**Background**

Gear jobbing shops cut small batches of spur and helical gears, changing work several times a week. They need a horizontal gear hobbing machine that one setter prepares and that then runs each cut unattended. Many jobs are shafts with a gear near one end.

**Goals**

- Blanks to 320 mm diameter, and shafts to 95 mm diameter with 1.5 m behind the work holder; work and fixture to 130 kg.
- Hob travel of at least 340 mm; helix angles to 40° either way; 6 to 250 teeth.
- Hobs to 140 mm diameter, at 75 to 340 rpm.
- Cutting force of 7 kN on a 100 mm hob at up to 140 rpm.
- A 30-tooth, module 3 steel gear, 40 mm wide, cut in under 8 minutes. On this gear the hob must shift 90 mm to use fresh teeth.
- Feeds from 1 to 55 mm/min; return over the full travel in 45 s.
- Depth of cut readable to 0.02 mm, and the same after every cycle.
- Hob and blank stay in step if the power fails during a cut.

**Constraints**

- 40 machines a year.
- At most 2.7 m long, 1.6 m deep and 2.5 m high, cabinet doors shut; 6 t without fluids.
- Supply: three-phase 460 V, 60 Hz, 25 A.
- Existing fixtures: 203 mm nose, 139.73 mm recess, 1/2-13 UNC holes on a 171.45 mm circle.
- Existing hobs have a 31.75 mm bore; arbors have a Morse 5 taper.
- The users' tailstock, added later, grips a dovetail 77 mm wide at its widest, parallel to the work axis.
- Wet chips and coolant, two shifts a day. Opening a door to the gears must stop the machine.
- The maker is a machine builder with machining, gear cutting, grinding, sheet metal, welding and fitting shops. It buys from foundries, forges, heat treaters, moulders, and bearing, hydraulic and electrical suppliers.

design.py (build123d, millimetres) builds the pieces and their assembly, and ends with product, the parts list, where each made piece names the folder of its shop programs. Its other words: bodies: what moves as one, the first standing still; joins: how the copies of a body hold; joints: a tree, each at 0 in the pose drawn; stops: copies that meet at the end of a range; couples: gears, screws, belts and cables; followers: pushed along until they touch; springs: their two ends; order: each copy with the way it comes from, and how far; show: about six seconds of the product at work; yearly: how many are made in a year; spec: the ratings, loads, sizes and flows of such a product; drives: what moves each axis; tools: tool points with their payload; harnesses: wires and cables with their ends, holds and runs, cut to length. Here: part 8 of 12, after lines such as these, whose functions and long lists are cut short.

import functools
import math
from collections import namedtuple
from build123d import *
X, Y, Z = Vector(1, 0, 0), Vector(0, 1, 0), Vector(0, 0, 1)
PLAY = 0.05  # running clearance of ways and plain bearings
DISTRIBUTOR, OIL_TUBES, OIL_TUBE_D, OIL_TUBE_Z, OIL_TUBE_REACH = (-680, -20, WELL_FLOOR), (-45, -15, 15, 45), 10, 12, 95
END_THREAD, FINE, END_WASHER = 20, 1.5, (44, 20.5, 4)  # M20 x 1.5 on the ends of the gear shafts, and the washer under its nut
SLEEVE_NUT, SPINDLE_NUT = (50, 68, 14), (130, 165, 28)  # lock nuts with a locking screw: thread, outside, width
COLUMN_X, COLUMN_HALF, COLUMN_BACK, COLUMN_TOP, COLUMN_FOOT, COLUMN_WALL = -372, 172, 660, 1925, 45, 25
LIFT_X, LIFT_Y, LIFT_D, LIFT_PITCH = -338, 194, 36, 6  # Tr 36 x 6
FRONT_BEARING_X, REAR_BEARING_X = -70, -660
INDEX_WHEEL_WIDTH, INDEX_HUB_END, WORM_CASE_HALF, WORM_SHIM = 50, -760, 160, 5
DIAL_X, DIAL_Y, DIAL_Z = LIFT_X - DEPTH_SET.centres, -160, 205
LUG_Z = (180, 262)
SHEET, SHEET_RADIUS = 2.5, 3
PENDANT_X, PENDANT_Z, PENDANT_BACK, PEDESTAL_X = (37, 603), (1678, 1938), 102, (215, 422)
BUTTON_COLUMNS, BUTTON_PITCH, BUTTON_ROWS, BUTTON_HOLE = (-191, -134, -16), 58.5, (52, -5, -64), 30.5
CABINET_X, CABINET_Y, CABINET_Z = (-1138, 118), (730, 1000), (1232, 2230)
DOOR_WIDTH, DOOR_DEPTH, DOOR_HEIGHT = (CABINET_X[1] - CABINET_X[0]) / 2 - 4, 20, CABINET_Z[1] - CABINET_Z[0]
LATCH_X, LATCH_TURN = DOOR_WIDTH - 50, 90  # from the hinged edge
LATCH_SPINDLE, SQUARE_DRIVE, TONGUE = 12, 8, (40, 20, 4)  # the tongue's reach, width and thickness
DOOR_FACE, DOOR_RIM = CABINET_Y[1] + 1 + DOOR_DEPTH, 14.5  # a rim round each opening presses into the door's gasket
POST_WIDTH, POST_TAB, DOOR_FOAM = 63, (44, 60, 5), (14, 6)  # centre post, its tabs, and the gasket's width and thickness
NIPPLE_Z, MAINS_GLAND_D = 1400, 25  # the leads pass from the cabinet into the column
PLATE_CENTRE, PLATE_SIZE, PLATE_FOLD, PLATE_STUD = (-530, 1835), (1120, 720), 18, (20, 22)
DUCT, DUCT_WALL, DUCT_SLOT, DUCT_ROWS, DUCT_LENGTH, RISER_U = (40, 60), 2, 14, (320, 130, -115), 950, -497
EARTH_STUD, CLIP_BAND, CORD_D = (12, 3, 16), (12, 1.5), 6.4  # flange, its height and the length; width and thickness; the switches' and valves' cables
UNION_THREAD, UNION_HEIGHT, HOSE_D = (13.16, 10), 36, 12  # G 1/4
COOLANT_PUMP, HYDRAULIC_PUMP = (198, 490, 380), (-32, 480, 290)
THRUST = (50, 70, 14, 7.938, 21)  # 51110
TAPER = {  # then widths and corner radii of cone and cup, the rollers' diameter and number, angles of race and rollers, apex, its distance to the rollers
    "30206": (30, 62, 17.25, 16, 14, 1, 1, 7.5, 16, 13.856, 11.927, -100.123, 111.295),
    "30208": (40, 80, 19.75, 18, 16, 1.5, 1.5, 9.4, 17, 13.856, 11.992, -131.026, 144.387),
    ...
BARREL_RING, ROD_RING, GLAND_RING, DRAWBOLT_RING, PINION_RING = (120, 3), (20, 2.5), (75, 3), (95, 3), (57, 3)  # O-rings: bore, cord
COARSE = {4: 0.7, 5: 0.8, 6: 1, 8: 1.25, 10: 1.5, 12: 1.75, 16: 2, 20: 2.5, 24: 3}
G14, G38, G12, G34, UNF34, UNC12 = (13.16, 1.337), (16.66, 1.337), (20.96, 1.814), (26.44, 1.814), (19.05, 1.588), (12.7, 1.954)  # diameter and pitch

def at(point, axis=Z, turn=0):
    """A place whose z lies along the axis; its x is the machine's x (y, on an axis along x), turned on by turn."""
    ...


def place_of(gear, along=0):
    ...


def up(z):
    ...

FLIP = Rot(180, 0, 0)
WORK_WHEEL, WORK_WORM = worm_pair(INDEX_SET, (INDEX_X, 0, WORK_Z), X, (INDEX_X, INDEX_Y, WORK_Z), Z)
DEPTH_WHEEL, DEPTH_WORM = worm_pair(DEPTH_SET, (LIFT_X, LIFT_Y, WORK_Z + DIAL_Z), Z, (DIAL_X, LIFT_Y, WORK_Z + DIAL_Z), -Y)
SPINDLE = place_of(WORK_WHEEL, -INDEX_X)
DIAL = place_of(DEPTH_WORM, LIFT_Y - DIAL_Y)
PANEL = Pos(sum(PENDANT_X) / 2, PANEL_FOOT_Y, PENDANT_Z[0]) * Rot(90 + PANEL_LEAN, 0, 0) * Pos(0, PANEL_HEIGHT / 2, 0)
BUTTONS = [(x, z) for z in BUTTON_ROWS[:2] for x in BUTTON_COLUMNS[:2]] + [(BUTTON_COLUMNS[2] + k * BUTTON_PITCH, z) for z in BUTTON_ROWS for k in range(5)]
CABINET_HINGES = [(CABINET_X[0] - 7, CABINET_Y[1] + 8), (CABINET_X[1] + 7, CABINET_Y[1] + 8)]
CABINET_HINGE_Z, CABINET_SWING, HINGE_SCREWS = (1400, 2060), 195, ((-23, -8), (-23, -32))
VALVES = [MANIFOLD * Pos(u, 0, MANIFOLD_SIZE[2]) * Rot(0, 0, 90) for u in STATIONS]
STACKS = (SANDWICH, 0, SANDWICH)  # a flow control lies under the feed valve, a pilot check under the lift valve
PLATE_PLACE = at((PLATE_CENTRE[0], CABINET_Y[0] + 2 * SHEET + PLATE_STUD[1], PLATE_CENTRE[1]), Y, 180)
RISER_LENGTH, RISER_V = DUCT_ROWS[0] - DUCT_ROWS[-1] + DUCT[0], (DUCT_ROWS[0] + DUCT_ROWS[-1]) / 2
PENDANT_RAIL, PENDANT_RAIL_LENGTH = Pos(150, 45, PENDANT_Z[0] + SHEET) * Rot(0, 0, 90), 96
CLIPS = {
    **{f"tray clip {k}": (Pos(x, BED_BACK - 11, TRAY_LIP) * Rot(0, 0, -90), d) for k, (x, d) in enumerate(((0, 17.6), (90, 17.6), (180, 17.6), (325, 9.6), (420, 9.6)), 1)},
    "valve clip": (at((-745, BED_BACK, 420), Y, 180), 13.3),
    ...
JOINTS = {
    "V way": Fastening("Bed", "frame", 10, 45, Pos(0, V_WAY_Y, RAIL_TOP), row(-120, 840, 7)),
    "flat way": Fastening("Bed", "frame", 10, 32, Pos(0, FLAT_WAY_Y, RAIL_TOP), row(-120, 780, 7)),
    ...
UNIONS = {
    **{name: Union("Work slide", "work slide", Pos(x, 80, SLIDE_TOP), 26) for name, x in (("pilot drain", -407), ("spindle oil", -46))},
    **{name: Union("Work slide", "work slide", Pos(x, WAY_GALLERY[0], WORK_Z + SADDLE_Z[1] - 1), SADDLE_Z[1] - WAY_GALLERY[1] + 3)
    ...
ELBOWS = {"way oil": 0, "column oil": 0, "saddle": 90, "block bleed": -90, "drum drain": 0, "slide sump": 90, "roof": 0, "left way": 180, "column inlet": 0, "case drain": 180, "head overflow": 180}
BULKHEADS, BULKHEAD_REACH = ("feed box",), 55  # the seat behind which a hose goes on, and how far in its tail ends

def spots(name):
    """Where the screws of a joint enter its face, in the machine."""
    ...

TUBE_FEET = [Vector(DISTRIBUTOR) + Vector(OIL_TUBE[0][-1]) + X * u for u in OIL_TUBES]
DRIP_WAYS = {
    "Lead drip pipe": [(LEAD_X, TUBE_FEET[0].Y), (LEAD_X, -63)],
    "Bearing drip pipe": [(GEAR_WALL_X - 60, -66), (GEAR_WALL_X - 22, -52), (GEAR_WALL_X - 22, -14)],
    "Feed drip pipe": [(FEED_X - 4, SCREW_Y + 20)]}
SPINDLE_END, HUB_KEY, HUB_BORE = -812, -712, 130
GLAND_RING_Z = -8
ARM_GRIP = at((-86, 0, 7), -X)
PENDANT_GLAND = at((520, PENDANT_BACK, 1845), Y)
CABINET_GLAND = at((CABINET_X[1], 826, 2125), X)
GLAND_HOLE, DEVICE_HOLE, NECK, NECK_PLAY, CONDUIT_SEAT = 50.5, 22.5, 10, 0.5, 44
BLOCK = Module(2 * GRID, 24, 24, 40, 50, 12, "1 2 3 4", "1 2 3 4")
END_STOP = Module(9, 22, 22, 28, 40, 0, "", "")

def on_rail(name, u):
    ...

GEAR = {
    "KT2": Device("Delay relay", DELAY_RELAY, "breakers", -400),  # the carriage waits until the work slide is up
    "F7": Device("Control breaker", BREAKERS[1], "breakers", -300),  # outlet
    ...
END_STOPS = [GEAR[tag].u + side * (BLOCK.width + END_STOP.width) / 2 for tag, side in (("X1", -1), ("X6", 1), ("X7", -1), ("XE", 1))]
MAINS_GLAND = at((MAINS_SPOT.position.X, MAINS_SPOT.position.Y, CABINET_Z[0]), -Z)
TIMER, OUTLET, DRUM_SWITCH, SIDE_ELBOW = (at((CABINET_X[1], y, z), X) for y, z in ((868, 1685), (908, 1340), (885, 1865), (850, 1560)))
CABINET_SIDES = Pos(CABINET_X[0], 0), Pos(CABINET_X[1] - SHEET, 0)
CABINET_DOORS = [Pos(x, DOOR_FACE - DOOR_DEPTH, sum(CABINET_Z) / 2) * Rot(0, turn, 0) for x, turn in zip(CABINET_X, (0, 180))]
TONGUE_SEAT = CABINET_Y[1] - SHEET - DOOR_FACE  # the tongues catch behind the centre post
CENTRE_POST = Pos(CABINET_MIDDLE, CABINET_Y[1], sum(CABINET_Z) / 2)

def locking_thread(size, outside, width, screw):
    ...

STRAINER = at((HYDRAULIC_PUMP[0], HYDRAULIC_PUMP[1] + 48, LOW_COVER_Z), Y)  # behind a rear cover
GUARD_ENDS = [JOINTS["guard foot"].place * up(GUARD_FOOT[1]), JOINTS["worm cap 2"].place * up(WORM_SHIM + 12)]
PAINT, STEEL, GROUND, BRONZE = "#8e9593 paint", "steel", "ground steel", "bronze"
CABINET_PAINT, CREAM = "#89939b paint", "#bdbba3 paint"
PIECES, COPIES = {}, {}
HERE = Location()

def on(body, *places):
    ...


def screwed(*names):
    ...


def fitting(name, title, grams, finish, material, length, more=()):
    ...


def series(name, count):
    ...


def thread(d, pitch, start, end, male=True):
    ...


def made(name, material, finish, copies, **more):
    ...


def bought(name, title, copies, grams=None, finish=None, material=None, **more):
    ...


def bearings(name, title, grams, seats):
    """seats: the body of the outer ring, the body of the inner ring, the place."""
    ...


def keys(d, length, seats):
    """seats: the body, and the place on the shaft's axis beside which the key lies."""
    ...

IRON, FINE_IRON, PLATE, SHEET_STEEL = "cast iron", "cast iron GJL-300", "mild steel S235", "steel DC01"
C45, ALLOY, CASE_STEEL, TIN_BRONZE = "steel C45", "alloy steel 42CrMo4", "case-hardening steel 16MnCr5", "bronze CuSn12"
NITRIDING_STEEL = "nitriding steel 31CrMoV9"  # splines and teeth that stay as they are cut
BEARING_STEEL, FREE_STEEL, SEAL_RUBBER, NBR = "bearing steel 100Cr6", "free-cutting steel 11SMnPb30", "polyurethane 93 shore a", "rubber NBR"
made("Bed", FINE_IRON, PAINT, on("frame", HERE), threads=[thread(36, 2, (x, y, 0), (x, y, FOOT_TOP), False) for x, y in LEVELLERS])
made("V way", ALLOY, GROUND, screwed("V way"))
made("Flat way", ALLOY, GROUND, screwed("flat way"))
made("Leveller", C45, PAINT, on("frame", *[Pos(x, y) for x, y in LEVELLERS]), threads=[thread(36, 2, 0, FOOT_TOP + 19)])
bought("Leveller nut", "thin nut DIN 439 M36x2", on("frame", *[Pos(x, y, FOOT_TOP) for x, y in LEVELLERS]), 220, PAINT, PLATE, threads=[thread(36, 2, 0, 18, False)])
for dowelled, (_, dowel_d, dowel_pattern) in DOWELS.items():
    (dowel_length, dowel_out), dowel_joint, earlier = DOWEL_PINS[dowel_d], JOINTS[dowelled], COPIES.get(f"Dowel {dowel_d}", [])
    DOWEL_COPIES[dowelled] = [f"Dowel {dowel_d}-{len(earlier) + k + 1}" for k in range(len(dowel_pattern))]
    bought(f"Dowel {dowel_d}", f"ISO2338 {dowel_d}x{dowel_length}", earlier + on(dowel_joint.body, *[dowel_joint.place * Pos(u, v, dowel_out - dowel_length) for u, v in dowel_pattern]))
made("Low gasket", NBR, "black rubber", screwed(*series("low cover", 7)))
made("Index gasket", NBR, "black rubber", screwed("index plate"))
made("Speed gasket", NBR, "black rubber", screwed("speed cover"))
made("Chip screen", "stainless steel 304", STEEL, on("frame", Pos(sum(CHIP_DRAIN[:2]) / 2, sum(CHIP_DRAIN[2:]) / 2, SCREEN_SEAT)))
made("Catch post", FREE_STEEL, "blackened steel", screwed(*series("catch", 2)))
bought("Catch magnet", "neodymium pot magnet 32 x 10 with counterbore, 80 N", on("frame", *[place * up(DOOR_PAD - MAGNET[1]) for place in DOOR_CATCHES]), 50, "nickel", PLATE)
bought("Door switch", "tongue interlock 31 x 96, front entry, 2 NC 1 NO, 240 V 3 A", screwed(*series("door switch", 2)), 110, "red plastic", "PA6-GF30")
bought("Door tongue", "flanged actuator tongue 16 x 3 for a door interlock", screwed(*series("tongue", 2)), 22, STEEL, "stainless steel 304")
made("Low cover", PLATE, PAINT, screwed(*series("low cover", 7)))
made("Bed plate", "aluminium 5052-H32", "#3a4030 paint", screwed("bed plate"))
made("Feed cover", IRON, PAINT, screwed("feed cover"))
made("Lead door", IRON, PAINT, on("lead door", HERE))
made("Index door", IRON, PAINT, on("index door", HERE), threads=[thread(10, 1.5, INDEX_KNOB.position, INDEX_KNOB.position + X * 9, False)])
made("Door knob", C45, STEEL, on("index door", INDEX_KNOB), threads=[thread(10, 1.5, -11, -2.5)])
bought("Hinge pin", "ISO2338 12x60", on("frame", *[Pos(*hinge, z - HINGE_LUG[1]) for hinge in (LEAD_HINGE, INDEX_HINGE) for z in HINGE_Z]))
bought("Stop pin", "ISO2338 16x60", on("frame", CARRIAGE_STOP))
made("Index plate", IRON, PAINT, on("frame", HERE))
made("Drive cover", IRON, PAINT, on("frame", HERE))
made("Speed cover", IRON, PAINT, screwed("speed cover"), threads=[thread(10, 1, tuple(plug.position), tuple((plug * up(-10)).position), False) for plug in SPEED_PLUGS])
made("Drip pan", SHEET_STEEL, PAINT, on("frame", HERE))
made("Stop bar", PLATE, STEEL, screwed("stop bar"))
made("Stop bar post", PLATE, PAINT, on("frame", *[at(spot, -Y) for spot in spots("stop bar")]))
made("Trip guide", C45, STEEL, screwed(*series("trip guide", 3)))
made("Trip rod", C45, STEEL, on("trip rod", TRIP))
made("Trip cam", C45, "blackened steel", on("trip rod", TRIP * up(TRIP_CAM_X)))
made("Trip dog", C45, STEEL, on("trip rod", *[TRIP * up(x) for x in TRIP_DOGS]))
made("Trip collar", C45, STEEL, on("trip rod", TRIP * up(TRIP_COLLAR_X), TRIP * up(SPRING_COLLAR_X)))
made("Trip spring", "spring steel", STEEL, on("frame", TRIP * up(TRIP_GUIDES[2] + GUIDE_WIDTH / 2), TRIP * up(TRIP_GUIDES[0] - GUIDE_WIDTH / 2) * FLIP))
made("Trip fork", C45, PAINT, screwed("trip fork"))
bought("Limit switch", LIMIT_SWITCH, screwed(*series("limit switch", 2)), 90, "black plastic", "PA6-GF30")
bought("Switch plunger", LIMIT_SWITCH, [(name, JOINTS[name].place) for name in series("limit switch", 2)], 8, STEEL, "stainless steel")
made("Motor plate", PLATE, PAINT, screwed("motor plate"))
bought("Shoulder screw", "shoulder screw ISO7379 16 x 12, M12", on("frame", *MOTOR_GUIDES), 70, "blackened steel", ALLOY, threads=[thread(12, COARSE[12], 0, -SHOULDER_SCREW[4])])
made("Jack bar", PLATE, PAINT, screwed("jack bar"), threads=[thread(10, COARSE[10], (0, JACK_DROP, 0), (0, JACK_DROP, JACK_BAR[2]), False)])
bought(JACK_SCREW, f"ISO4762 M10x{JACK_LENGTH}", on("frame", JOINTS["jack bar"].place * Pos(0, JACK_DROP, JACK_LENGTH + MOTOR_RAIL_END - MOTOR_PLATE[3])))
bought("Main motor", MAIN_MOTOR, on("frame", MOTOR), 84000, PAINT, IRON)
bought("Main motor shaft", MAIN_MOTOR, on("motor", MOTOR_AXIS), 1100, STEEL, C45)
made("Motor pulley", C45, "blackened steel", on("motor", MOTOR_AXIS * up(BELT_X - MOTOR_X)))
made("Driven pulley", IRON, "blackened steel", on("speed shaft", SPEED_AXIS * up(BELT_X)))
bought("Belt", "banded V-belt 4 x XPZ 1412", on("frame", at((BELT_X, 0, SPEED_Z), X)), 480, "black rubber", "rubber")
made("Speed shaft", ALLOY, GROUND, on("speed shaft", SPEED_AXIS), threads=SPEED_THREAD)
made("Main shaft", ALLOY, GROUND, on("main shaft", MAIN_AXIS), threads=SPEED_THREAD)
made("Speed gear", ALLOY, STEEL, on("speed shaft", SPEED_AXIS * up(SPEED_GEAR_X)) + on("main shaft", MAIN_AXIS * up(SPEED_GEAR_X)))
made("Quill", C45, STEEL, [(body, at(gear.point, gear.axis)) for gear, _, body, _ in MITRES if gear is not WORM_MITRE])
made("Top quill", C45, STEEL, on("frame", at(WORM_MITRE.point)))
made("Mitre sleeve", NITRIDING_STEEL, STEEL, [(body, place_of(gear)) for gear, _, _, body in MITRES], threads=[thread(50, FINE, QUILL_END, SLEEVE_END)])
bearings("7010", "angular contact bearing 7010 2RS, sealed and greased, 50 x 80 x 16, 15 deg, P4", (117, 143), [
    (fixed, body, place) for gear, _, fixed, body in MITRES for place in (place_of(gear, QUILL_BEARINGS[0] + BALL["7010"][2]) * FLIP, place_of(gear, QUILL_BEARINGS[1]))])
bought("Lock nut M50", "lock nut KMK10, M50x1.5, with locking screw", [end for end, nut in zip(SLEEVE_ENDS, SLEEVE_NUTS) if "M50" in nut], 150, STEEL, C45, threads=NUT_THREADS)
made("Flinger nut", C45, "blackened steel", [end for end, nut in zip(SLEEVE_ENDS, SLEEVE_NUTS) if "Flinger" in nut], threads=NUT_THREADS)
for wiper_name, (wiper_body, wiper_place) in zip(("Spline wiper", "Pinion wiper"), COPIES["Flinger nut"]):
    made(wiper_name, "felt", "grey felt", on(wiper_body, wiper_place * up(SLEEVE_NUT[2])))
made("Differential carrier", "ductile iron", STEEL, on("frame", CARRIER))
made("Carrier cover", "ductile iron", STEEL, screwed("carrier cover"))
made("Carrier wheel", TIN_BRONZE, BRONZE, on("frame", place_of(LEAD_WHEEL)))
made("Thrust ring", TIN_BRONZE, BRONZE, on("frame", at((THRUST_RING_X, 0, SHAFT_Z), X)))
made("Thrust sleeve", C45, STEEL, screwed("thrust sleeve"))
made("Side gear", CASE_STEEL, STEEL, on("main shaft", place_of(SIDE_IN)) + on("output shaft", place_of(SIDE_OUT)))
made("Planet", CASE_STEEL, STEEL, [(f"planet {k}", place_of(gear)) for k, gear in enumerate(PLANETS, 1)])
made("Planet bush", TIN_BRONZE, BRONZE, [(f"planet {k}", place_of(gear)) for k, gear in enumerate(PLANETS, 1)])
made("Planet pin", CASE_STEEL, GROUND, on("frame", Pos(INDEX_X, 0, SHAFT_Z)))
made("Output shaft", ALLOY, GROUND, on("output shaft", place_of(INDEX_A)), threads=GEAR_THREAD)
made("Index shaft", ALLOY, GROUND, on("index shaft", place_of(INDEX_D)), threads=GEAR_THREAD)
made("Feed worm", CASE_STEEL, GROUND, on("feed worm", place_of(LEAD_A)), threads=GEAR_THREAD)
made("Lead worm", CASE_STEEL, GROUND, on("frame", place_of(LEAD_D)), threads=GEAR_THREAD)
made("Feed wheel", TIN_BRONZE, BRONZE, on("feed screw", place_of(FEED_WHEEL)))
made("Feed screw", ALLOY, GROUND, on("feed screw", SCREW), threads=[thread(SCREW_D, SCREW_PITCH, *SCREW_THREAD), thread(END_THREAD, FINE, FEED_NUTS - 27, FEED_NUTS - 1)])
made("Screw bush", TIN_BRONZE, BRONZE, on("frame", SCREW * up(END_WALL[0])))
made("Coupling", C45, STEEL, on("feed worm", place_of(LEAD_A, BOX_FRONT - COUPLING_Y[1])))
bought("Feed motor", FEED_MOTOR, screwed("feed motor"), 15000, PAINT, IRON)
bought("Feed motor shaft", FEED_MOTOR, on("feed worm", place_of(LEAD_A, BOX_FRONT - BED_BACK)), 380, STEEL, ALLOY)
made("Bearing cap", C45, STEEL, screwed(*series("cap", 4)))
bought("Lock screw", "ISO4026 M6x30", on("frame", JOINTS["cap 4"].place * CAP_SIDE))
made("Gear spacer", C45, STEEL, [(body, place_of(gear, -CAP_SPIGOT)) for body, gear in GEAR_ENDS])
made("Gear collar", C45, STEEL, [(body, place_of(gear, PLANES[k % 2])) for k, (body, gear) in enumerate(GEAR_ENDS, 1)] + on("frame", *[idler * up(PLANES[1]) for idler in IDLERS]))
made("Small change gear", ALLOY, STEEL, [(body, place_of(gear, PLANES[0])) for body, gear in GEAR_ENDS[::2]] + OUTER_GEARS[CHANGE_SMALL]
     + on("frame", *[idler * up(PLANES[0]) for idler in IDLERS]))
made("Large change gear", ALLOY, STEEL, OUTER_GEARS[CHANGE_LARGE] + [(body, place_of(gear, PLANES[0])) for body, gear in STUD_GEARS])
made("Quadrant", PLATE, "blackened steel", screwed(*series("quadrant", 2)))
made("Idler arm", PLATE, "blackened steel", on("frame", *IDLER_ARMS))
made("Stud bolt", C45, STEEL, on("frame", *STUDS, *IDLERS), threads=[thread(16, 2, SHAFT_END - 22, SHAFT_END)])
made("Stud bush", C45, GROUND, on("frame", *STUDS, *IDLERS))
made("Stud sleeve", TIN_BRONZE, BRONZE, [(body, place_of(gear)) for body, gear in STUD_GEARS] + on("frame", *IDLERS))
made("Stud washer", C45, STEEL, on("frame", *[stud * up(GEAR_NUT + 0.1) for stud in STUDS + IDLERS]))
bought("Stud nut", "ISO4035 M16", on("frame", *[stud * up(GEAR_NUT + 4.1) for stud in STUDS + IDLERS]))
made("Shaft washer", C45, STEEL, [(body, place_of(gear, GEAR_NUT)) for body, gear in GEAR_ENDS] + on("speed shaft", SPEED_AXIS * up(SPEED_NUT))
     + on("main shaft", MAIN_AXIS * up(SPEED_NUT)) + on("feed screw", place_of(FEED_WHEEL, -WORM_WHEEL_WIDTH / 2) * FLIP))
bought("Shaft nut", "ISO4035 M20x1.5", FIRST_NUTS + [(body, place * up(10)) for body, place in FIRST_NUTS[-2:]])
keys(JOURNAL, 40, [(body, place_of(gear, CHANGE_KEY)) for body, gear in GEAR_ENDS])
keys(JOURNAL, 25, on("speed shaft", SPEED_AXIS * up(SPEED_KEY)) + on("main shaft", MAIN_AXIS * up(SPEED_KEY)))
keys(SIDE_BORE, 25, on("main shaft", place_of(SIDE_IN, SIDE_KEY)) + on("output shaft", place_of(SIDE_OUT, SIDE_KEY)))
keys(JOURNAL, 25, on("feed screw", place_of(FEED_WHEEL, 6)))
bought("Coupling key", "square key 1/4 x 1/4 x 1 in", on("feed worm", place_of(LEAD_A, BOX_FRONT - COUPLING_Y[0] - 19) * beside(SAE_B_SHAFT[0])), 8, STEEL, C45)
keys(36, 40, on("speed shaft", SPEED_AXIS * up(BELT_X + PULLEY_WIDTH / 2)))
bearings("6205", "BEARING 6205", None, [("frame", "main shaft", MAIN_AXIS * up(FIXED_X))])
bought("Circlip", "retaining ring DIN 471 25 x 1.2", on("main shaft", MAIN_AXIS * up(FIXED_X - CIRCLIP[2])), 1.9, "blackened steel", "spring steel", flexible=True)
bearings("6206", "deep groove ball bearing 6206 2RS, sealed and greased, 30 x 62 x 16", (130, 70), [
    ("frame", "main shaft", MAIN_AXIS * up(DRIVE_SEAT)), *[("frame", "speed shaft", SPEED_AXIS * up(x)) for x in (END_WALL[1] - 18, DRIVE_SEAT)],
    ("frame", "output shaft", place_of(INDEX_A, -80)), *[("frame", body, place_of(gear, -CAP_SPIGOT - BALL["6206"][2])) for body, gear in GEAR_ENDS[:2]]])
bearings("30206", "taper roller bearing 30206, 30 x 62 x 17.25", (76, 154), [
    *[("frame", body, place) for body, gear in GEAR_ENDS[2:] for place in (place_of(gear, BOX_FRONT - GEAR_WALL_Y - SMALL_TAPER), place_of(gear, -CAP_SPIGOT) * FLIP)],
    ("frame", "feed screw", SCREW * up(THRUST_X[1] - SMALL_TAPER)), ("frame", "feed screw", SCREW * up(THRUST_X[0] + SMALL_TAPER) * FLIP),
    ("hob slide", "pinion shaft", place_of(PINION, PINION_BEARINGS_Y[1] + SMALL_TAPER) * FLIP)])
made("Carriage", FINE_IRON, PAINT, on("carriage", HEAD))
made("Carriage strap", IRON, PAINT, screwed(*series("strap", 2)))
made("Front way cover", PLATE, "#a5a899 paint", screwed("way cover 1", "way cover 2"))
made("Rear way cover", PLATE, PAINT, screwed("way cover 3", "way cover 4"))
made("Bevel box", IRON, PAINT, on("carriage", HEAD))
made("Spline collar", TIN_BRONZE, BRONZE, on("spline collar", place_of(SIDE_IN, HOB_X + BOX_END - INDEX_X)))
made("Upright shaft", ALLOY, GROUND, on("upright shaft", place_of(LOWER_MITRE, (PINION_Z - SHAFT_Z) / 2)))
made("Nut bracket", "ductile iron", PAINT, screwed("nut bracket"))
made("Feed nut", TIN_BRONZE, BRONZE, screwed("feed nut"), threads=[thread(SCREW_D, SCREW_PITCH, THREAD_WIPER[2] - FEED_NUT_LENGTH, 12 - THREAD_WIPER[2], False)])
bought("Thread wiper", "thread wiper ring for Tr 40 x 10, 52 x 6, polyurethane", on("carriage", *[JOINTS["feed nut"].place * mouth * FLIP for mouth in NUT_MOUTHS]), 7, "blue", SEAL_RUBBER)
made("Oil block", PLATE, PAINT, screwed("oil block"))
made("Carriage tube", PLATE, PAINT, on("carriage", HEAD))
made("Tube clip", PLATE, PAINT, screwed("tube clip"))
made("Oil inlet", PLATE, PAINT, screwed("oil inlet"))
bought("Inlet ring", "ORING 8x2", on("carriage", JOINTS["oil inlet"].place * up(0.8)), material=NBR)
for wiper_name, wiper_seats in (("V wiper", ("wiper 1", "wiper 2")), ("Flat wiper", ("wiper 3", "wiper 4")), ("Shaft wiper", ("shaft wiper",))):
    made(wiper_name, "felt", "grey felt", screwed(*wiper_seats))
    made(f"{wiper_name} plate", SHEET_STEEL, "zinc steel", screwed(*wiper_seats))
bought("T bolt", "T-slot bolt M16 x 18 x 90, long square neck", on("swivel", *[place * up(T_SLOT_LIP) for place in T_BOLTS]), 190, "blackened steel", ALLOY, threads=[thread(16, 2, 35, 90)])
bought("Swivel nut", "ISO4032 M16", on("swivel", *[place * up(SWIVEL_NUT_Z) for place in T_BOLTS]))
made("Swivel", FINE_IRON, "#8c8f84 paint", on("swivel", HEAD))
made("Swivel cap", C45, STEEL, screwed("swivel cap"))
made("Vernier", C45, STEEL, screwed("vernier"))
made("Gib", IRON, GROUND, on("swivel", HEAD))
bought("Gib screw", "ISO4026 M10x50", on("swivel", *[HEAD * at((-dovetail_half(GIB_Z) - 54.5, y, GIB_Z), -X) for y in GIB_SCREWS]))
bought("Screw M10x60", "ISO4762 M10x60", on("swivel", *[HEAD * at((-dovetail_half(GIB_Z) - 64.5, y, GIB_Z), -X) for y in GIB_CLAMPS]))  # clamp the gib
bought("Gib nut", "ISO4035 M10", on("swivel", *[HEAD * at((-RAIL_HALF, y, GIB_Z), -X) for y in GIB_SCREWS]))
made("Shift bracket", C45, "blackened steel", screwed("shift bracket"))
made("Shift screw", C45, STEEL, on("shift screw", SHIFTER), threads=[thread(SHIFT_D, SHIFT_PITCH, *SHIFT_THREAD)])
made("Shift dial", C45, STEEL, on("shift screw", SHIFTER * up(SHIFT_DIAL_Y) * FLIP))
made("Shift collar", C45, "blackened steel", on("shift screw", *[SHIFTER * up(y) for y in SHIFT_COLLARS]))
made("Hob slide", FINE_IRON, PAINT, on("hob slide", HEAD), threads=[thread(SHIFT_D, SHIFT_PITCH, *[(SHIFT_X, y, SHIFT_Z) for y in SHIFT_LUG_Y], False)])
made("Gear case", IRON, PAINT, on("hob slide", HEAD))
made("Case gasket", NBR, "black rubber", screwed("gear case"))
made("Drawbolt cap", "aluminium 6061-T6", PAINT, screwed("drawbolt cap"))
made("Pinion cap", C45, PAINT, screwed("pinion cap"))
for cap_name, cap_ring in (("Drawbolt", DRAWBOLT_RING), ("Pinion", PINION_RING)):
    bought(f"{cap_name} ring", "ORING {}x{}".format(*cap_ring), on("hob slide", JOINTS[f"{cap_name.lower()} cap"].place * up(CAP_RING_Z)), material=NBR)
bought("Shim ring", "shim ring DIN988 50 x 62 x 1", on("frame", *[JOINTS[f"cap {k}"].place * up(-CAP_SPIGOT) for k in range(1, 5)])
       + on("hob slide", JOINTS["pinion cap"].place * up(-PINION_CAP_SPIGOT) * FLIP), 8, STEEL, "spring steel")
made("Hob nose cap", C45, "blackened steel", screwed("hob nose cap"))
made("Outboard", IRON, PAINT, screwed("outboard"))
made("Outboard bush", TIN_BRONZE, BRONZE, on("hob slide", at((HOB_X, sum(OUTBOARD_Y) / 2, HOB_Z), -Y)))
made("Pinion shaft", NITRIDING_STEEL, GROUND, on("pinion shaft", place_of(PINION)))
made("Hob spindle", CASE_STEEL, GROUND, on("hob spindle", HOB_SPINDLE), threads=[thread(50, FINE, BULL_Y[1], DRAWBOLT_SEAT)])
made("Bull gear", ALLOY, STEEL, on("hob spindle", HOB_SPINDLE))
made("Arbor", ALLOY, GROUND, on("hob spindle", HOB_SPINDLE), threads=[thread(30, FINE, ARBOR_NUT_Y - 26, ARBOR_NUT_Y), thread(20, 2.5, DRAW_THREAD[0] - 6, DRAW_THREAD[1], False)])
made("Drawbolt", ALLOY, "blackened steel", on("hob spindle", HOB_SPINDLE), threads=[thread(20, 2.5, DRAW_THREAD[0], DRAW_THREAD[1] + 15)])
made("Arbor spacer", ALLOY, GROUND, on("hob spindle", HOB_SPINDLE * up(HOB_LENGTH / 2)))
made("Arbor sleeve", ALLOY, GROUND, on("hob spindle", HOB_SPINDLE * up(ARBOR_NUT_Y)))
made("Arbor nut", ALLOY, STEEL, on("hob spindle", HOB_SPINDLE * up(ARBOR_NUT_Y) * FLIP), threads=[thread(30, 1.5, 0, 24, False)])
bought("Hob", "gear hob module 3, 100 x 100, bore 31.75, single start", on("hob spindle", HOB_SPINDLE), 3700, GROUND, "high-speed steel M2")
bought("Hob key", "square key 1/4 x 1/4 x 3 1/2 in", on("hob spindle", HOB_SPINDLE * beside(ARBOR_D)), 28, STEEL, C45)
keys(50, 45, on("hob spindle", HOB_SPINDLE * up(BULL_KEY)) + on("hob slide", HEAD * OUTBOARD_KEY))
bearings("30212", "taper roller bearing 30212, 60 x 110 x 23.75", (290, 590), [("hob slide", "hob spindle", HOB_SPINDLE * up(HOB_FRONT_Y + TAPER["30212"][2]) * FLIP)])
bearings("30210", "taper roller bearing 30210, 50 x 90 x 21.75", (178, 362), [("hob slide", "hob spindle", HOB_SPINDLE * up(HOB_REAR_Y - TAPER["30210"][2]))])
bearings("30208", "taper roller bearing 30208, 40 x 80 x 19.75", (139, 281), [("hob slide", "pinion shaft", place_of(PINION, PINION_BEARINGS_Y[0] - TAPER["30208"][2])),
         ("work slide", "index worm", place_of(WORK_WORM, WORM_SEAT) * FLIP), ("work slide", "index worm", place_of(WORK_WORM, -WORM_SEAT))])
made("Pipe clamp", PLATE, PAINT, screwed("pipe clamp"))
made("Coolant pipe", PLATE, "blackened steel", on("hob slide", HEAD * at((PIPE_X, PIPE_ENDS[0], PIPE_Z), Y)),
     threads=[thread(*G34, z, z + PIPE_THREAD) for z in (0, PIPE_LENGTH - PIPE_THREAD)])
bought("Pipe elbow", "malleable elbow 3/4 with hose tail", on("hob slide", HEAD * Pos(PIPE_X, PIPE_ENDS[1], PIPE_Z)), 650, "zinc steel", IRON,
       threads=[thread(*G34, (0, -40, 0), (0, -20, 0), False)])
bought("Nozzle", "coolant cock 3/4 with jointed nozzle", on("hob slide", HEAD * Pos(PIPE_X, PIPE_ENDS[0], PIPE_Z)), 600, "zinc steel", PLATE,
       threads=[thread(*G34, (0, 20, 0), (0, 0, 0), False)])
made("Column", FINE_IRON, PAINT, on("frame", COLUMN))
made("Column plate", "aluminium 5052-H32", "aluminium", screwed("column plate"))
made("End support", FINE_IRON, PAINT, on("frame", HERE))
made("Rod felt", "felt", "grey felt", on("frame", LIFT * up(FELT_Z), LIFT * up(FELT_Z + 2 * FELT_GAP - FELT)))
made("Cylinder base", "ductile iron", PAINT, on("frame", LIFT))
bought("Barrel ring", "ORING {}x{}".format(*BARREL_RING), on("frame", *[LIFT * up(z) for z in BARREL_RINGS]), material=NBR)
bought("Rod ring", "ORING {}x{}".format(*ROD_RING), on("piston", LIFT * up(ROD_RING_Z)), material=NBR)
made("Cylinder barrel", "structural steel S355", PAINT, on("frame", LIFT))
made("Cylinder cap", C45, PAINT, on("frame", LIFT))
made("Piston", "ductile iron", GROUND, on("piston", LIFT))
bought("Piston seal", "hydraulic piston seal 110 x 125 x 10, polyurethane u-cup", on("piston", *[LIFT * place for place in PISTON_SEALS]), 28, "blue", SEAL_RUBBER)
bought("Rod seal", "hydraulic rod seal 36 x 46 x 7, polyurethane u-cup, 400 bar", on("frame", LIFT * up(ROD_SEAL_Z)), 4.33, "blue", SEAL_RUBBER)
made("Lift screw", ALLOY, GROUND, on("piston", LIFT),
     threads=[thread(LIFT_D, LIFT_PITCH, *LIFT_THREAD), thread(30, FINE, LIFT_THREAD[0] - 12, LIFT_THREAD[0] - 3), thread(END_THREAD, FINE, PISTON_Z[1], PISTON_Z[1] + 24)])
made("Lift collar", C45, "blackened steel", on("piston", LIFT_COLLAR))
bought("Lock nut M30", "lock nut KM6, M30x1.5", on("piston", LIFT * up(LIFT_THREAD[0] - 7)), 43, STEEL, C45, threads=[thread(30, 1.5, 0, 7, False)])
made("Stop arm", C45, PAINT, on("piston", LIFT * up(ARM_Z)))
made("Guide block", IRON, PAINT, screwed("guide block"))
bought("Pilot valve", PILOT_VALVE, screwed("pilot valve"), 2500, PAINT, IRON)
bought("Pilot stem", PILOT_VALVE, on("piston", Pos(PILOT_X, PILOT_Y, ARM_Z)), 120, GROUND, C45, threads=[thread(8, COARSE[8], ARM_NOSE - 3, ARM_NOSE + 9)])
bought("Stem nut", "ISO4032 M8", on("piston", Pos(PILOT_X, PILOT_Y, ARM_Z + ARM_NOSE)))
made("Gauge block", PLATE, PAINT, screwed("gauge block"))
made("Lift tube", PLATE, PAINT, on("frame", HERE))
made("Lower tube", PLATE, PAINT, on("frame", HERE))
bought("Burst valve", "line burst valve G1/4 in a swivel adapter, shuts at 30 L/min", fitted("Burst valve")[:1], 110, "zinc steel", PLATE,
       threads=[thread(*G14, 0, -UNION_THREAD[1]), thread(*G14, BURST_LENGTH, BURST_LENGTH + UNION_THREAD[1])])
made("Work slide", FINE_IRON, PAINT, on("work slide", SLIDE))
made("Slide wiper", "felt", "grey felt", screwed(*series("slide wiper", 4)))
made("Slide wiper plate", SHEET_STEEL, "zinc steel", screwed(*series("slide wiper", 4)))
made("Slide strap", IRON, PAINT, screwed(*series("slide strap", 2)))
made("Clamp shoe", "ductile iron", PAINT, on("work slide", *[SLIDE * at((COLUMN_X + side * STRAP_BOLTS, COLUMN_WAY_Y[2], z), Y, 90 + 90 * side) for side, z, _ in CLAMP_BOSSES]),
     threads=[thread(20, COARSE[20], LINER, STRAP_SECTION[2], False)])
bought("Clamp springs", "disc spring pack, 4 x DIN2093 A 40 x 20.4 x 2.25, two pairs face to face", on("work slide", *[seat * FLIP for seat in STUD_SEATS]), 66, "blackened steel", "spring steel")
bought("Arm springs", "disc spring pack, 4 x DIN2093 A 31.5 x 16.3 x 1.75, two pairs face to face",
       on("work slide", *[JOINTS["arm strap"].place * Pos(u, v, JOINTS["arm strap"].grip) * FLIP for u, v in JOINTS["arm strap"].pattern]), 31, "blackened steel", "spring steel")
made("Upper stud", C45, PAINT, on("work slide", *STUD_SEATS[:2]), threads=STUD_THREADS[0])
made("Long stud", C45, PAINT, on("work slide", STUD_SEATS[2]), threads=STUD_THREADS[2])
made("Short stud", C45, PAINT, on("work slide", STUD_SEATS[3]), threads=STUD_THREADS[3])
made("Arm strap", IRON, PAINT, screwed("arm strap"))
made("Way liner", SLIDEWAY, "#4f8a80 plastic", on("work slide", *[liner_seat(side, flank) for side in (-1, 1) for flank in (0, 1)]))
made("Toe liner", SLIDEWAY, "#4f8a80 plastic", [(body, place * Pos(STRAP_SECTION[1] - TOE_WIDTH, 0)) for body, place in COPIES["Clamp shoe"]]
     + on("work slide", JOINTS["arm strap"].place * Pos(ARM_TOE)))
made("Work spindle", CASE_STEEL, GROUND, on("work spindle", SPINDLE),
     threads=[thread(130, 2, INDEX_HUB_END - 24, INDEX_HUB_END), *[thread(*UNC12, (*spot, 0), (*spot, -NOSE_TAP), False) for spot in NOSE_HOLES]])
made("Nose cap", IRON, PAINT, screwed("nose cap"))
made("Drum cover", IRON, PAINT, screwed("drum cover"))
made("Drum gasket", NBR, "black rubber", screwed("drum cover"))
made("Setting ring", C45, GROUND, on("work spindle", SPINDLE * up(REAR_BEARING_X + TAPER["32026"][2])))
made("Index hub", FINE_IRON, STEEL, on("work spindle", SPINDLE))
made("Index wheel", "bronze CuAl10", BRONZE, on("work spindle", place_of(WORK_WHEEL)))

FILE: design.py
keys(130, 70, on("work spindle", SPINDLE * up(HUB_KEY)))
bought("Lock nut M130", "lock nut KMFE26, M130x2, with locking screw", on("work spindle", SPINDLE * up(INDEX_HUB_END) * FLIP), 1500, STEEL, C45,
       threads=[thread(SPINDLE_NUT[0], 2, 0, SPINDLE_NUT[2], False), locking_thread(*SPINDLE_NUT, 10)])
bought("Spindle nut screw", "ISO4026 M10x16", [(body, place * at((SPINDLE_NUT[0] / 2 + 16, 0, SPINDLE_NUT[2] / 2 + 1), X)) for body, place in COPIES["Lock nut M130"]])
bearings("32028", "taper roller bearing 32028, 140 x 210 x 45", (1650, 3650), [("work slide", "work spindle", SPINDLE * up(FRONT_BEARING_X - TAPER["32028"][2]))])
bearings("32026", "taper roller bearing 32026, 130 x 200 x 45", (1550, 3450), [("work slide", "work spindle", SPINDLE * up(REAR_BEARING_X + TAPER["32026"][2]) * FLIP)])
made("Index worm", NITRIDING_STEEL, GROUND, on("index worm", place_of(WORK_WORM)))
made("Worm cap", C45, PAINT, screwed("worm cap 1"))
made("Worm shim", PLATE, GROUND, screwed(*series("worm cap", 2)))
made("Worm gland", C45, PAINT, screwed("worm cap 2"))
made("Guard foot", C45, "blackened steel", screwed("guard foot"))
bought("Worm guard", "telescopic spiral spring cover, bore 50, 50 to 450 long, upright", on("frame", GUARD_ENDS[0]), 520, "blackened steel", "spring steel")
bought("Gland ring", "ORING {}x{}".format(*GLAND_RING), on("work slide", JOINTS["worm cap 2"].place * up(GLAND_RING_Z)), material=NBR)
made("Depth nut", TIN_BRONZE, BRONZE, on("depth nut", place_of(DEPTH_WHEEL)), threads=[thread(LIFT_D, LIFT_PITCH, LUG_Z[0] - DIAL_Z - 12, LUG_Z[1] - DIAL_Z, False)])
THRUST_BEARING, THRUST_SEAT = "thrust ball bearing 51110, 50 x 70 x 14", place_of(DEPTH_WHEEL, 12 + THRUST[2]) * FLIP
bought("Thrust housing washer", THRUST_BEARING, on("work slide", THRUST_SEAT), 59.2, GROUND, BEARING_STEEL)
bought("Thrust balls", THRUST_BEARING, on("depth nut", THRUST_SEAT * up(THRUST[2] / 2)), 40, GROUND, BEARING_STEEL)
bought("Thrust shaft washer", THRUST_BEARING, on("depth nut", THRUST_SEAT * up(THRUST[2]) * FLIP), 60.8, GROUND, BEARING_STEEL)
made("Nut cap", IRON, STEEL, screwed("nut cap"))
made("Depth worm", ALLOY, STEEL, on("depth dial", DIAL))
made("Dial bush", IRON, PAINT, screwed("dial bush"))
made("Depth dial", C45, STEEL, on("depth dial", DIAL * up(10 + PLAY)))
made("Arm cap", IRON, PAINT, screwed("arm cap"))
made("Arm bar", C45, "blackened steel", screwed("arm bar"))
bought("Arm grip", "fixed machine handle 20 x 75, M8", on("work slide", JOINTS["arm bar"].place * ARM_GRIP), 35, "#b08a2e plastic", "PA6", threads=[thread(8, 1.25, 0, -12)])
made("Hand cover", PLATE, PAINT, screwed("hand cover"))
made("Top cover", PLATE, PAINT, screwed("top cover"))
made("Sump cover", PLATE, PAINT, screwed("sump cover"))
made("Sump gasket", NBR, "black rubber", screwed("sump cover"))
made("Name plate", "aluminium 5052-H32", "#3c4652 paint", screwed("name plate"))
made("Arm cover", PLATE, PAINT, screwed("arm cover"))
made("Arm plug", PLATE, CREAM, screwed("arm plug"))
made("End plate", PLATE, CREAM, screwed("end plate"))
bought("Lamp", "fluorescent machine lamp 120 V 20 W", screwed("lamp"), 1800, CREAM, SHEET_STEEL)
bought("Arm valve", "tailstock solenoid valve 120 V 20 W", screwed("arm valve"), 1900, "black paint", IRON)
bought("Junction box", "cast junction box 130 x 110 x 40", screwed("junction box"), 600, "#454c57 paint", "aluminium A380")

# pendant: the 19 devices, in the order of BUTTONS
FACE = PANEL * up(SHEET)
DEVICES = "SSLL" "BSBSS" "BGBGB" "BRBRE"


def stations(letter):
    return on("work slide", *[FACE * Pos(spot) for spot, kind in zip(BUTTONS, DEVICES) if kind == letter])


def neck(hole, male=True):
    return [thread(hole - NECK_PLAY, 1.5, -1, -SHEET - NECK) if male else thread(hole - NECK_PLAY, 1.5, 0, 5, False)]


def behind(*names):
    """The places of the nuts of these devices."""
    return [(body, place * up(-SHEET) * FLIP) for name in names for body, place in COPIES[name]]


made("Pendant shell", SHEET_STEEL, PAINT, on("work slide", HERE))
made("Pendant end", SHEET_STEEL, PAINT, on("work slide", Pos(PENDANT_X[0], 0), Pos(PENDANT_X[1] - SHEET, 0)))
made("Pendant panel", SHEET_STEEL, "#7b8088 paint", screwed("panel"))
bought("Selector", "selector switch 30 mm, 120 V", stations("S"), 110, "chrome", "zinc", threads=neck(BUTTON_HOLE))
bought("Pilot lamp", "pilot lamp 30 mm blue, 120 V 2 W", stations("L"), 90, "#4a4f9a plastic", "PC", threads=neck(BUTTON_HOLE))
bought("Black button", "push button 30 mm black, 1 NO", stations("B"), 90, "black plastic", "PA6", threads=neck(BUTTON_HOLE))
bought("Green button", "push button 30 mm green, 1 NO", stations("G"), 90, "#2c7f78 plastic", "PA6", threads=neck(BUTTON_HOLE))
bought("Red button", "push button 30 mm red, 1 NC", stations("R"), 90, "#c04562 plastic", "PA6", threads=neck(BUTTON_HOLE))
bought("Emergency stop", "emergency stop button 30 mm, 2 NC", stations("E"), 130, "#cc3552 plastic", "PA6", threads=neck(BUTTON_HOLE))
bought("Counter", "cycle counter 120 V 3 W", screwed("counter"), 250, "black plastic", "ABS")
bought("Gland", "flexible conduit gland 1 1/2", on("work slide", PENDANT_GLAND) + on("frame", CABINET_GLAND), 420, "#55595c paint", "zinc", threads=neck(GLAND_HOLE))
BUTTON_KINDS = ("Selector", "Pilot lamp", "Black button", "Green button", "Red button", "Emergency stop")
bought("Button nut", "ring nut M30x1.5 for panel devices", behind(*BUTTON_KINDS), 15, "zinc steel", PLATE, threads=neck(BUTTON_HOLE, False))
bought("Gland nut", "conduit lock nut M50x1.5", behind("Gland") + on("frame", at((COLUMN_X, CABINET_Y[0] + SHEET, NIPPLE_Z), Y)), 42, "zinc steel", PLATE, threads=neck(GLAND_HOLE, False))

# cabinet
HINGE_SPOTS = [(f"cabinet door {k}", Pos(*hinge, z)) for k, hinge in enumerate(CABINET_HINGES, 1) for z in CABINET_HINGE_Z]
DOOR_HANDLES = [at((door * Pos(LATCH_X, DOOR_DEPTH, 0)).position, Y) for door in CABINET_DOORS]
made("Cabinet rail", PLATE, CABINET_PAINT, screwed(*series("channel", 2)))
made("Cabinet shell", SHEET_STEEL, CABINET_PAINT, on("frame", HERE))
made("Cabinet left", SHEET_STEEL, CABINET_PAINT, on("frame", CABINET_SIDES[0]))
made("Cabinet right", SHEET_STEEL, CABINET_PAINT, on("frame", CABINET_SIDES[1]))
DOOR_NAMES, DOOR_BODIES, LATCH_BODIES = ("Isolator door", "Cabinet door"), series("cabinet door", 2), series("latch", 2)
for door_name, door_body, door_place in zip(DOOR_NAMES, DOOR_BODIES, CABINET_DOORS):
    made(door_name, SHEET_STEEL, CABINET_PAINT, on(door_body, door_place))
made("Door gasket", "foam", "black foam", [(body, door * at((DOOR_WIDTH / 2, DOOR_DEPTH - SHEET, 0), -Y)) for body, door in zip(DOOR_BODIES, CABINET_DOORS)])
made("Door jamb", SHEET_STEEL, CABINET_PAINT, on("frame", *[Pos(0, CABINET_Y[1] - door.position.Y) * door for door in CABINET_DOORS]))
made("Centre post", SHEET_STEEL, CABINET_PAINT, on("frame", CENTRE_POST))
made("Post tab", PLATE, CABINET_PAINT, screwed(*series("post", 2)), threads=[thread(4, COARSE[4], (*spot, 0), (*spot, -POST_TAB[2]), False) for spot in JOINTS["post 1"].pattern])
made("Plate stud", PLATE, CABINET_PAINT, on("frame", *[at(spot, Y) for spot in spots("mounting plate")]), threads=[thread(8, COARSE[8], 0, -PLATE_STUD[1], False)])
made("Mounting plate", "galvanised steel DX51D", "zinc steel", on("frame", PLATE_PLACE))
made("Tie bar", PLATE, "zinc steel", screwed("tie bar"))
bought("Hinge foot", "lift-off cabinet hinge 80 mm, screw-on foot and weld-on head", on("frame", *[place for _, place in HINGE_SPOTS]), 110, CABINET_PAINT, PLATE)
bought("Hinge head", "lift-off cabinet hinge 80 mm, screw-on foot and weld-on head", HINGE_SPOTS, 40, CABINET_PAINT, PLATE)
LATCH = "quarter-turn cabinet latch with lever handle and cylinder lock"
bought("Door handle", LATCH, list(zip(DOOR_BODIES, DOOR_HANDLES)), 220, "chrome", "zinc", threads=neck(DEVICE_HOLE))
bought("Door lever", LATCH, list(zip(LATCH_BODIES, DOOR_HANDLES)), 180, "chrome", "zinc", threads=[thread(6, COARSE[6], TONGUE_SEAT - 3.5, TONGUE_SEAT + 11, False)])
bought("Latch tongue", "cam 40 for a quarter-turn latch, square 8",
       [(body, place * up(TONGUE_SEAT) * Rot(0, 0, turn)) for body, place, turn in zip(LATCH_BODIES, DOOR_HANDLES, (0, 180))], 26, "zinc steel", PLATE)
bought("Latch washer", "ISO7089 M6", [(body, place * up(-TONGUE[2]) * FLIP) for body, place in COPIES["Latch tongue"]])
bought("Screw M6x12", "ISO4762 M6x12", [(body, place * up(1.6)) for body, place in COPIES["Latch washer"]])
bought("Isolator handle", "door-coupled isolator handle, lockable, square 8", screwed("isolator handle"), 160, "black plastic", "PA6-GF30")
bought("Drum handle", "lever handle for a drum switch, single-hole mounting", on("frame", DRUM_SWITCH), 300, "#59636c paint", "zinc", threads=neck(DEVICE_HOLE))
bought("Drum switch", "reversing drum switch 3-pole, 460 V 25 A", behind("Drum handle"), 380, "black plastic", "bakelite", threads=[thread(DEVICE_HOLE - NECK_PLAY, FINE, 0, NECK + 2, False)])
bought("Side elbow", "conduit elbow 3/4", on("frame", SIDE_ELBOW), 260, CABINET_PAINT, "zinc", threads=neck(DEVICE_HOLE))
bought("Timer dial", "setting dial for a timer, single-hole mounting", on("frame", TIMER), 200, "#a09a92 plastic", "ABS", threads=neck(DEVICE_HOLE))
bought("Timer", "dwell timer 0 to 60 s, 120 V 3 W, contact 5 A", behind("Timer dial"), 160, "black plastic", "ABS V0", threads=[thread(DEVICE_HOLE - NECK_PLAY, FINE, 0, NECK + 2, False)])
bought("Outlet", "duplex outlet in box, 120 V 15 A", on("frame", OUTLET), 350, "#c5c2a2 plastic", "ABS", threads=neck(DEVICE_HOLE))
bought("Device nut", "ring nut M22x1.5 for panel devices", behind("Door handle", "Outlet", "Side elbow"), 14, "zinc steel", PLATE, threads=neck(DEVICE_HOLE, False))
# control gear
CASE_PLASTIC, CASE_GREY = "PA6-GF30 V0", "light grey plastic"
for gear_name, gear_title, gear_grams, gear_finish in (
        ("Isolator", "fused switch disconnector 3-pole 600 V 32 A, with fuses 30 A and shaft", 1100, "dark grey plastic"),
        ("Motor breaker", "circuit breaker 3-pole D20 480 V", 360, CASE_GREY), ("Pump breaker", "circuit breaker 3-pole D6 480 V", 360, CASE_GREY),
        ("Primary breaker", "circuit breaker 2-pole D4 480 V", 240, CASE_GREY), ("Control breaker", "circuit breaker 1-pole D4 120 V", 120, CASE_GREY),
        ("Motor starter", "contactor 3-pole 25 A, 1 NO, coil 120 V, with overload relay 12 to 18 A", 560, "dark grey plastic"),
        ("Pump starter", "contactor 3-pole 9 A, 1 NO, coil 120 V, with overload relay 3 to 5 A", 520, "dark grey plastic"),
        ("Coolant starter", "contactor 3-pole 9 A, 1 NO, coil 120 V, with overload relay 1.6 to 2.5 A", 520, "dark grey plastic"),
        ("Control relay", "contactor relay 4 NO 10 A, coil 120 V", 320, "black plastic"), ("Breaking relay", "contactor relay 3 NO 1 NC 10 A, coil 120 V", 320, "black plastic"),
        ("Delay relay", "on-delay relay 0.5 to 10 s, 120 V, contact 5 A", 130, CASE_GREY),
        ("Terminal block", "rail terminal block 4-pole 10 mm2, 600 V 57 A", 95, "#b9b29a plastic"), ("Earth block", "rail earth terminal block, 7 ways 10 mm2", 130, "#7aa82c plastic")):
    bought(gear_name, gear_title, on("frame", *[on_rail(*device[2:]) for device in GEAR.values() if device.piece == gear_name]), gear_grams, gear_finish, CASE_PLASTIC)
COPIES["Terminal block"] += screwed("pendant rail")

GEAR_COPIES = {tag: f"{device.piece}-{[other for other in GEAR if GEAR[other].piece == device.piece].index(tag) + 1}" for tag, device in GEAR.items()}
bought("End stop", "end stop for a 35 mm rail", on("frame", *[on_rail("terminals", u) for u in END_STOPS])
       + on("work slide", *[PENDANT_RAIL * Pos(side * (BLOCK.width + END_STOP.width) / 2, 0) for side in (-1, 1)]), 14, CASE_GREY, CASE_PLASTIC)
bought("Transformer", "control transformer 460 / 120 V, 1000 VA", screwed("transformer"), 13000, "#3c4046 paint", "electrical steel M400-50A")
bought("Gear rail", "top-hat rail 35 x 7.5, 775 long", screwed("breakers rail", "starters rail"), 270, "zinc steel", SHEET_STEEL)
bought("Terminal rail", "top-hat rail 35 x 7.5, 950 long", screwed("terminals rail"), 330, "zinc steel", SHEET_STEEL)
bought("Pendant rail", "top-hat rail 35 x 7.5, 96 long", screwed("pendant rail"), 34, "zinc steel", SHEET_STEEL)
for duct_name, duct_seats, duct_length in (("Duct", series("duct", 3), DUCT_LENGTH), ("Riser duct", ["riser duct"], RISER_LENGTH)):
    bought(duct_name, f"slotted wiring duct 40 x 60, {duct_length} long", screwed(*duct_seats), round(0.28 * duct_length), "grey plastic", "PVC")
    bought(f"{duct_name} lid", f"snap-on lid for wiring duct 40, {duct_length} long", screwed(*duct_seats), round(0.1 * duct_length), "grey plastic", "PVC")
bought("Bar spacer", "spacer sleeve 5.3 x 12 x 20", on("frame", *[at(spot, Y) for spot in spots("tie bar")]), 14, "zinc steel", PLATE)
fitting("Conduit nipple", "conduit nipple M50x1.5, 70 between shoulders", 780, "zinc steel", PLATE, 15)
PIECES["Conduit nipple"]["threads"].append(thread(50, FINE, *[CABINET_Y[0] - COLUMN_BACK + z for z in (1, SHEET + NECK)]))
fitting("Tray gland", "cable gland M25x1.5, brass, seal for two cables", 60, "nickel", "brass C360", 11)
fitting("Valve gland", "cable gland M25x1.5, brass, seal for three cables", 60, "nickel", "brass C360", 11)
bought("Mains gland", "cable gland M25x1.5, brass, for 11 to 17", on("frame", MAINS_GLAND), 60, "nickel", "brass C360", threads=[thread(MAINS_GLAND_D, FINE, 0, -11)])
bought("Mains gland nut", "gland lock nut M25x1.5", behind("Mains gland"), 12, "nickel", "brass C360", threads=neck(MAINS_GLAND_D + NECK_PLAY, False))
CLIP_COPIES = {}
for clip_name, (_, clip_d) in CLIPS.items():
    clip_piece = f"Cable clip {round(clip_d)}"
    bought(clip_piece, f"rubber-lined P-clip {round(clip_d)} x 12, M5", COPIES.get(clip_piece, []) + screwed(clip_name), round(clip_d), "zinc steel", SHEET_STEEL)
    CLIP_COPIES[clip_name] = f"{clip_piece}-{len(COPIES[clip_piece])}"
# Earth studs and tie mounts: the copy that carries each, its body and the place; the wire leaves a stud along x, and crosses a mount along y
EARTH_STUDS = {
    "cabinet earth": ("Cabinet left-1", "frame", at((CABINET_X[0] + SHEET, 788, 1400), X, 90)),
    "left earth": ("Cabinet left-1", "frame", at((CABINET_X[0] + SHEET, 960, 1500), X, -90)),
    "right earth": ("Cabinet right-1", "frame", at((CABINET_X[1] - SHEET, 960, 1500), -X, 90)),
    **{f"door earth {k}": (f"{name}-1", body, at((x, DOOR_FACE - SHEET, 1500), -Y, -90))
       for k, (name, body, x) in enumerate(zip(DOOR_NAMES, DOOR_BODIES, (CABINET_X[0] + 85, CABINET_X[1] - 70)), 1)},
    "pendant earth": ("Pendant shell-1", "work slide", at((400, PENDANT_BACK - SHEET, 1760), -Y)),
    "panel earth": ("Pendant panel-1", "work slide", PANEL * Pos(-75, -60) * FLIP * Rot(0, 0, -90))}
TIE_MOUNTS = {f"{name} tie {k}": ("Cabinet right-1", "frame", at((CABINET_X[1] - SHEET, y, z), -X))
              for name, y, heights in (("pendant", 775, (1980, 1790, 1600)), ("outlet", 812, (1620, 1440))) for k, z in enumerate(heights, 1)}
bought("Earth stud", "flanged earthing weld stud M6x16", [seat[1:] for seat in EARTH_STUDS.values()], 6, "copper", PLATE, threads=[thread(6, COARSE[6], *EARTH_STUD[1:])])
bought("Earth nut", "ISO4032 M6", [(body, place * up(EARTH_STUD[1] + 1)) for body, place in COPIES["Earth stud"]])
bought("Tie mount", "self-adhesive cable tie mount 28 x 28", [seat[1:] for seat in TIE_MOUNTS.values()], 3, "white plastic", "PA6")

# oil and coolant
bought("Coolant pump", "coolant immersion pump 200 L/min, 350 deep, 750 W, 460 V", screwed("coolant pump"), 17000, PAINT, IRON)
bought("Hydraulic pump", "pressure-compensated vane pump 12 cm3, 35 bar, with upright motor NEMA 184TC, 2.2 kW, 460 V", screwed("hydraulic pump"), 52000, PAINT, IRON,
       threads=[thread(*G34, *[(Pos(HYDRAULIC_PUMP).inverse() * STRAINER * up(z)).position for z in (0, -20)], False)])
made("Manifold", C45, PAINT, screwed("manifold"))
made("Manifold gasket", NBR, "black rubber", screwed("manifold"))
bought("Valve", "directional valve NG6, 4/3 centred, 120 V, 60 L/min", on("frame", *[place * up(stack) for place, stack in zip(VALVES, STACKS)]), 1950, "black paint", IRON)
bought("Flow control", "sandwich valve NG6, compensated flow control A B, 0.2 to 25 L/min", screwed("valve 1"), 1300, "blackened steel", C45)
bought("Pilot check", "sandwich valve NG6, pilot check A B, 60 L/min", screwed("valve 3"), 923, "blackened steel", C45)
fitting("Relief valve", "cartridge valve size 8, relief 40 bar, 3/4-16 UNF, 25 L/min", 160, "zinc steel", C45, 13)
fitting("Pump union", "crimped hose union G3/8", 85, "zinc steel", PLATE, 11)
bought("Strainer", "suction strainer G3/4, 125 micron, 25 L/min", on("frame", STRAINER), 180, "zinc steel", PLATE, threads=[thread(*G34, 0, -16)])
made("Oil tube", PLATE, "zinc steel", on("frame", *[Pos(DISTRIBUTOR) * Pos(u, 0) for u in OIL_TUBES]))
made("Well bung", NBR, "black rubber", on("frame", HERE))
bought("Reducer", "cutting-ring reducing union for tubes 10 and 6", on("frame", *[Pos(foot) for foot in TUBE_FEET[:len(DRIP_WAYS)]]), 30, "zinc steel", PLATE)
for pipe_name, tube_foot in zip(DRIP_WAYS, TUBE_FEET):
    made(pipe_name, "copper", "copper", on("frame", Pos(tube_foot)))
bought("Lubricator", "lubrication pump 3 L tank, 120 V 190 W, 20 bar", screwed("lubricator"), 4500, PAINT, "aluminium A380")
bought("Oil distributor", "metering oil distributor, 1 inlet and 7 outlets, with four tails", screwed("oil distributor"), 900, "zinc steel", PLATE)
bought("Oil gauge", "oil level gauge with filler, 114 mm centres", screwed("oil gauge"), 300, "#4a4d52 paint", "aluminium A380")
bought("Wall elbow", "flanged hose elbow G1/4", screwed("wall elbow"), 200, "blackened steel", PLATE)
bought("Tail cylinder", "foot-mounted hydraulic cylinder 80 x 12, 70 bar", screwed("tail cylinder"), 3600, "black paint", IRON)
fitting("Oil jet", "screw-in oil jet M5 x 5, orifice 0.5, brass", 0.6, "brass", "brass C360", 5)
fitting("Breather", "breather plug G1/4 with filter", 25, "brass", "brass C360", UNION_THREAD[1])
UNION_COPIES = {}
for union_name, union_title, union_seats in (("Hose union", "crimped hose union G1/4", [name for name in UNIONS if name not in (*ELBOWS, *BULKHEADS, "hob head")]),
                                             ("Hose elbow", "crimped hose elbow G1/4, adjustable", [name for name in ELBOWS if name != "block bleed"]),
                                             ("Bulkhead union", "hose union G1/4 with inner hose tail", BULKHEADS),
                                             ("Relief elbow", "hose elbow G1/4 with relief valve, opens at 5 bar", ["block bleed"]),
                                             ("Meter union", "lubrication meter unit G1/4 for hose, orifice 0.5, with check valve", ["hob head"])):
    bought(union_name, union_title, [(UNIONS[name].body, UNIONS[name].place * Rot(0, 0, ELBOWS.get(name, 0))) for name in union_seats], 60, "zinc steel", PLATE,
           threads=[thread(*G14, 0, -UNION_THREAD[1])])
    UNION_COPIES.update({name: f"{union_name}-{k}" for k, name in enumerate(union_seats, 1)})
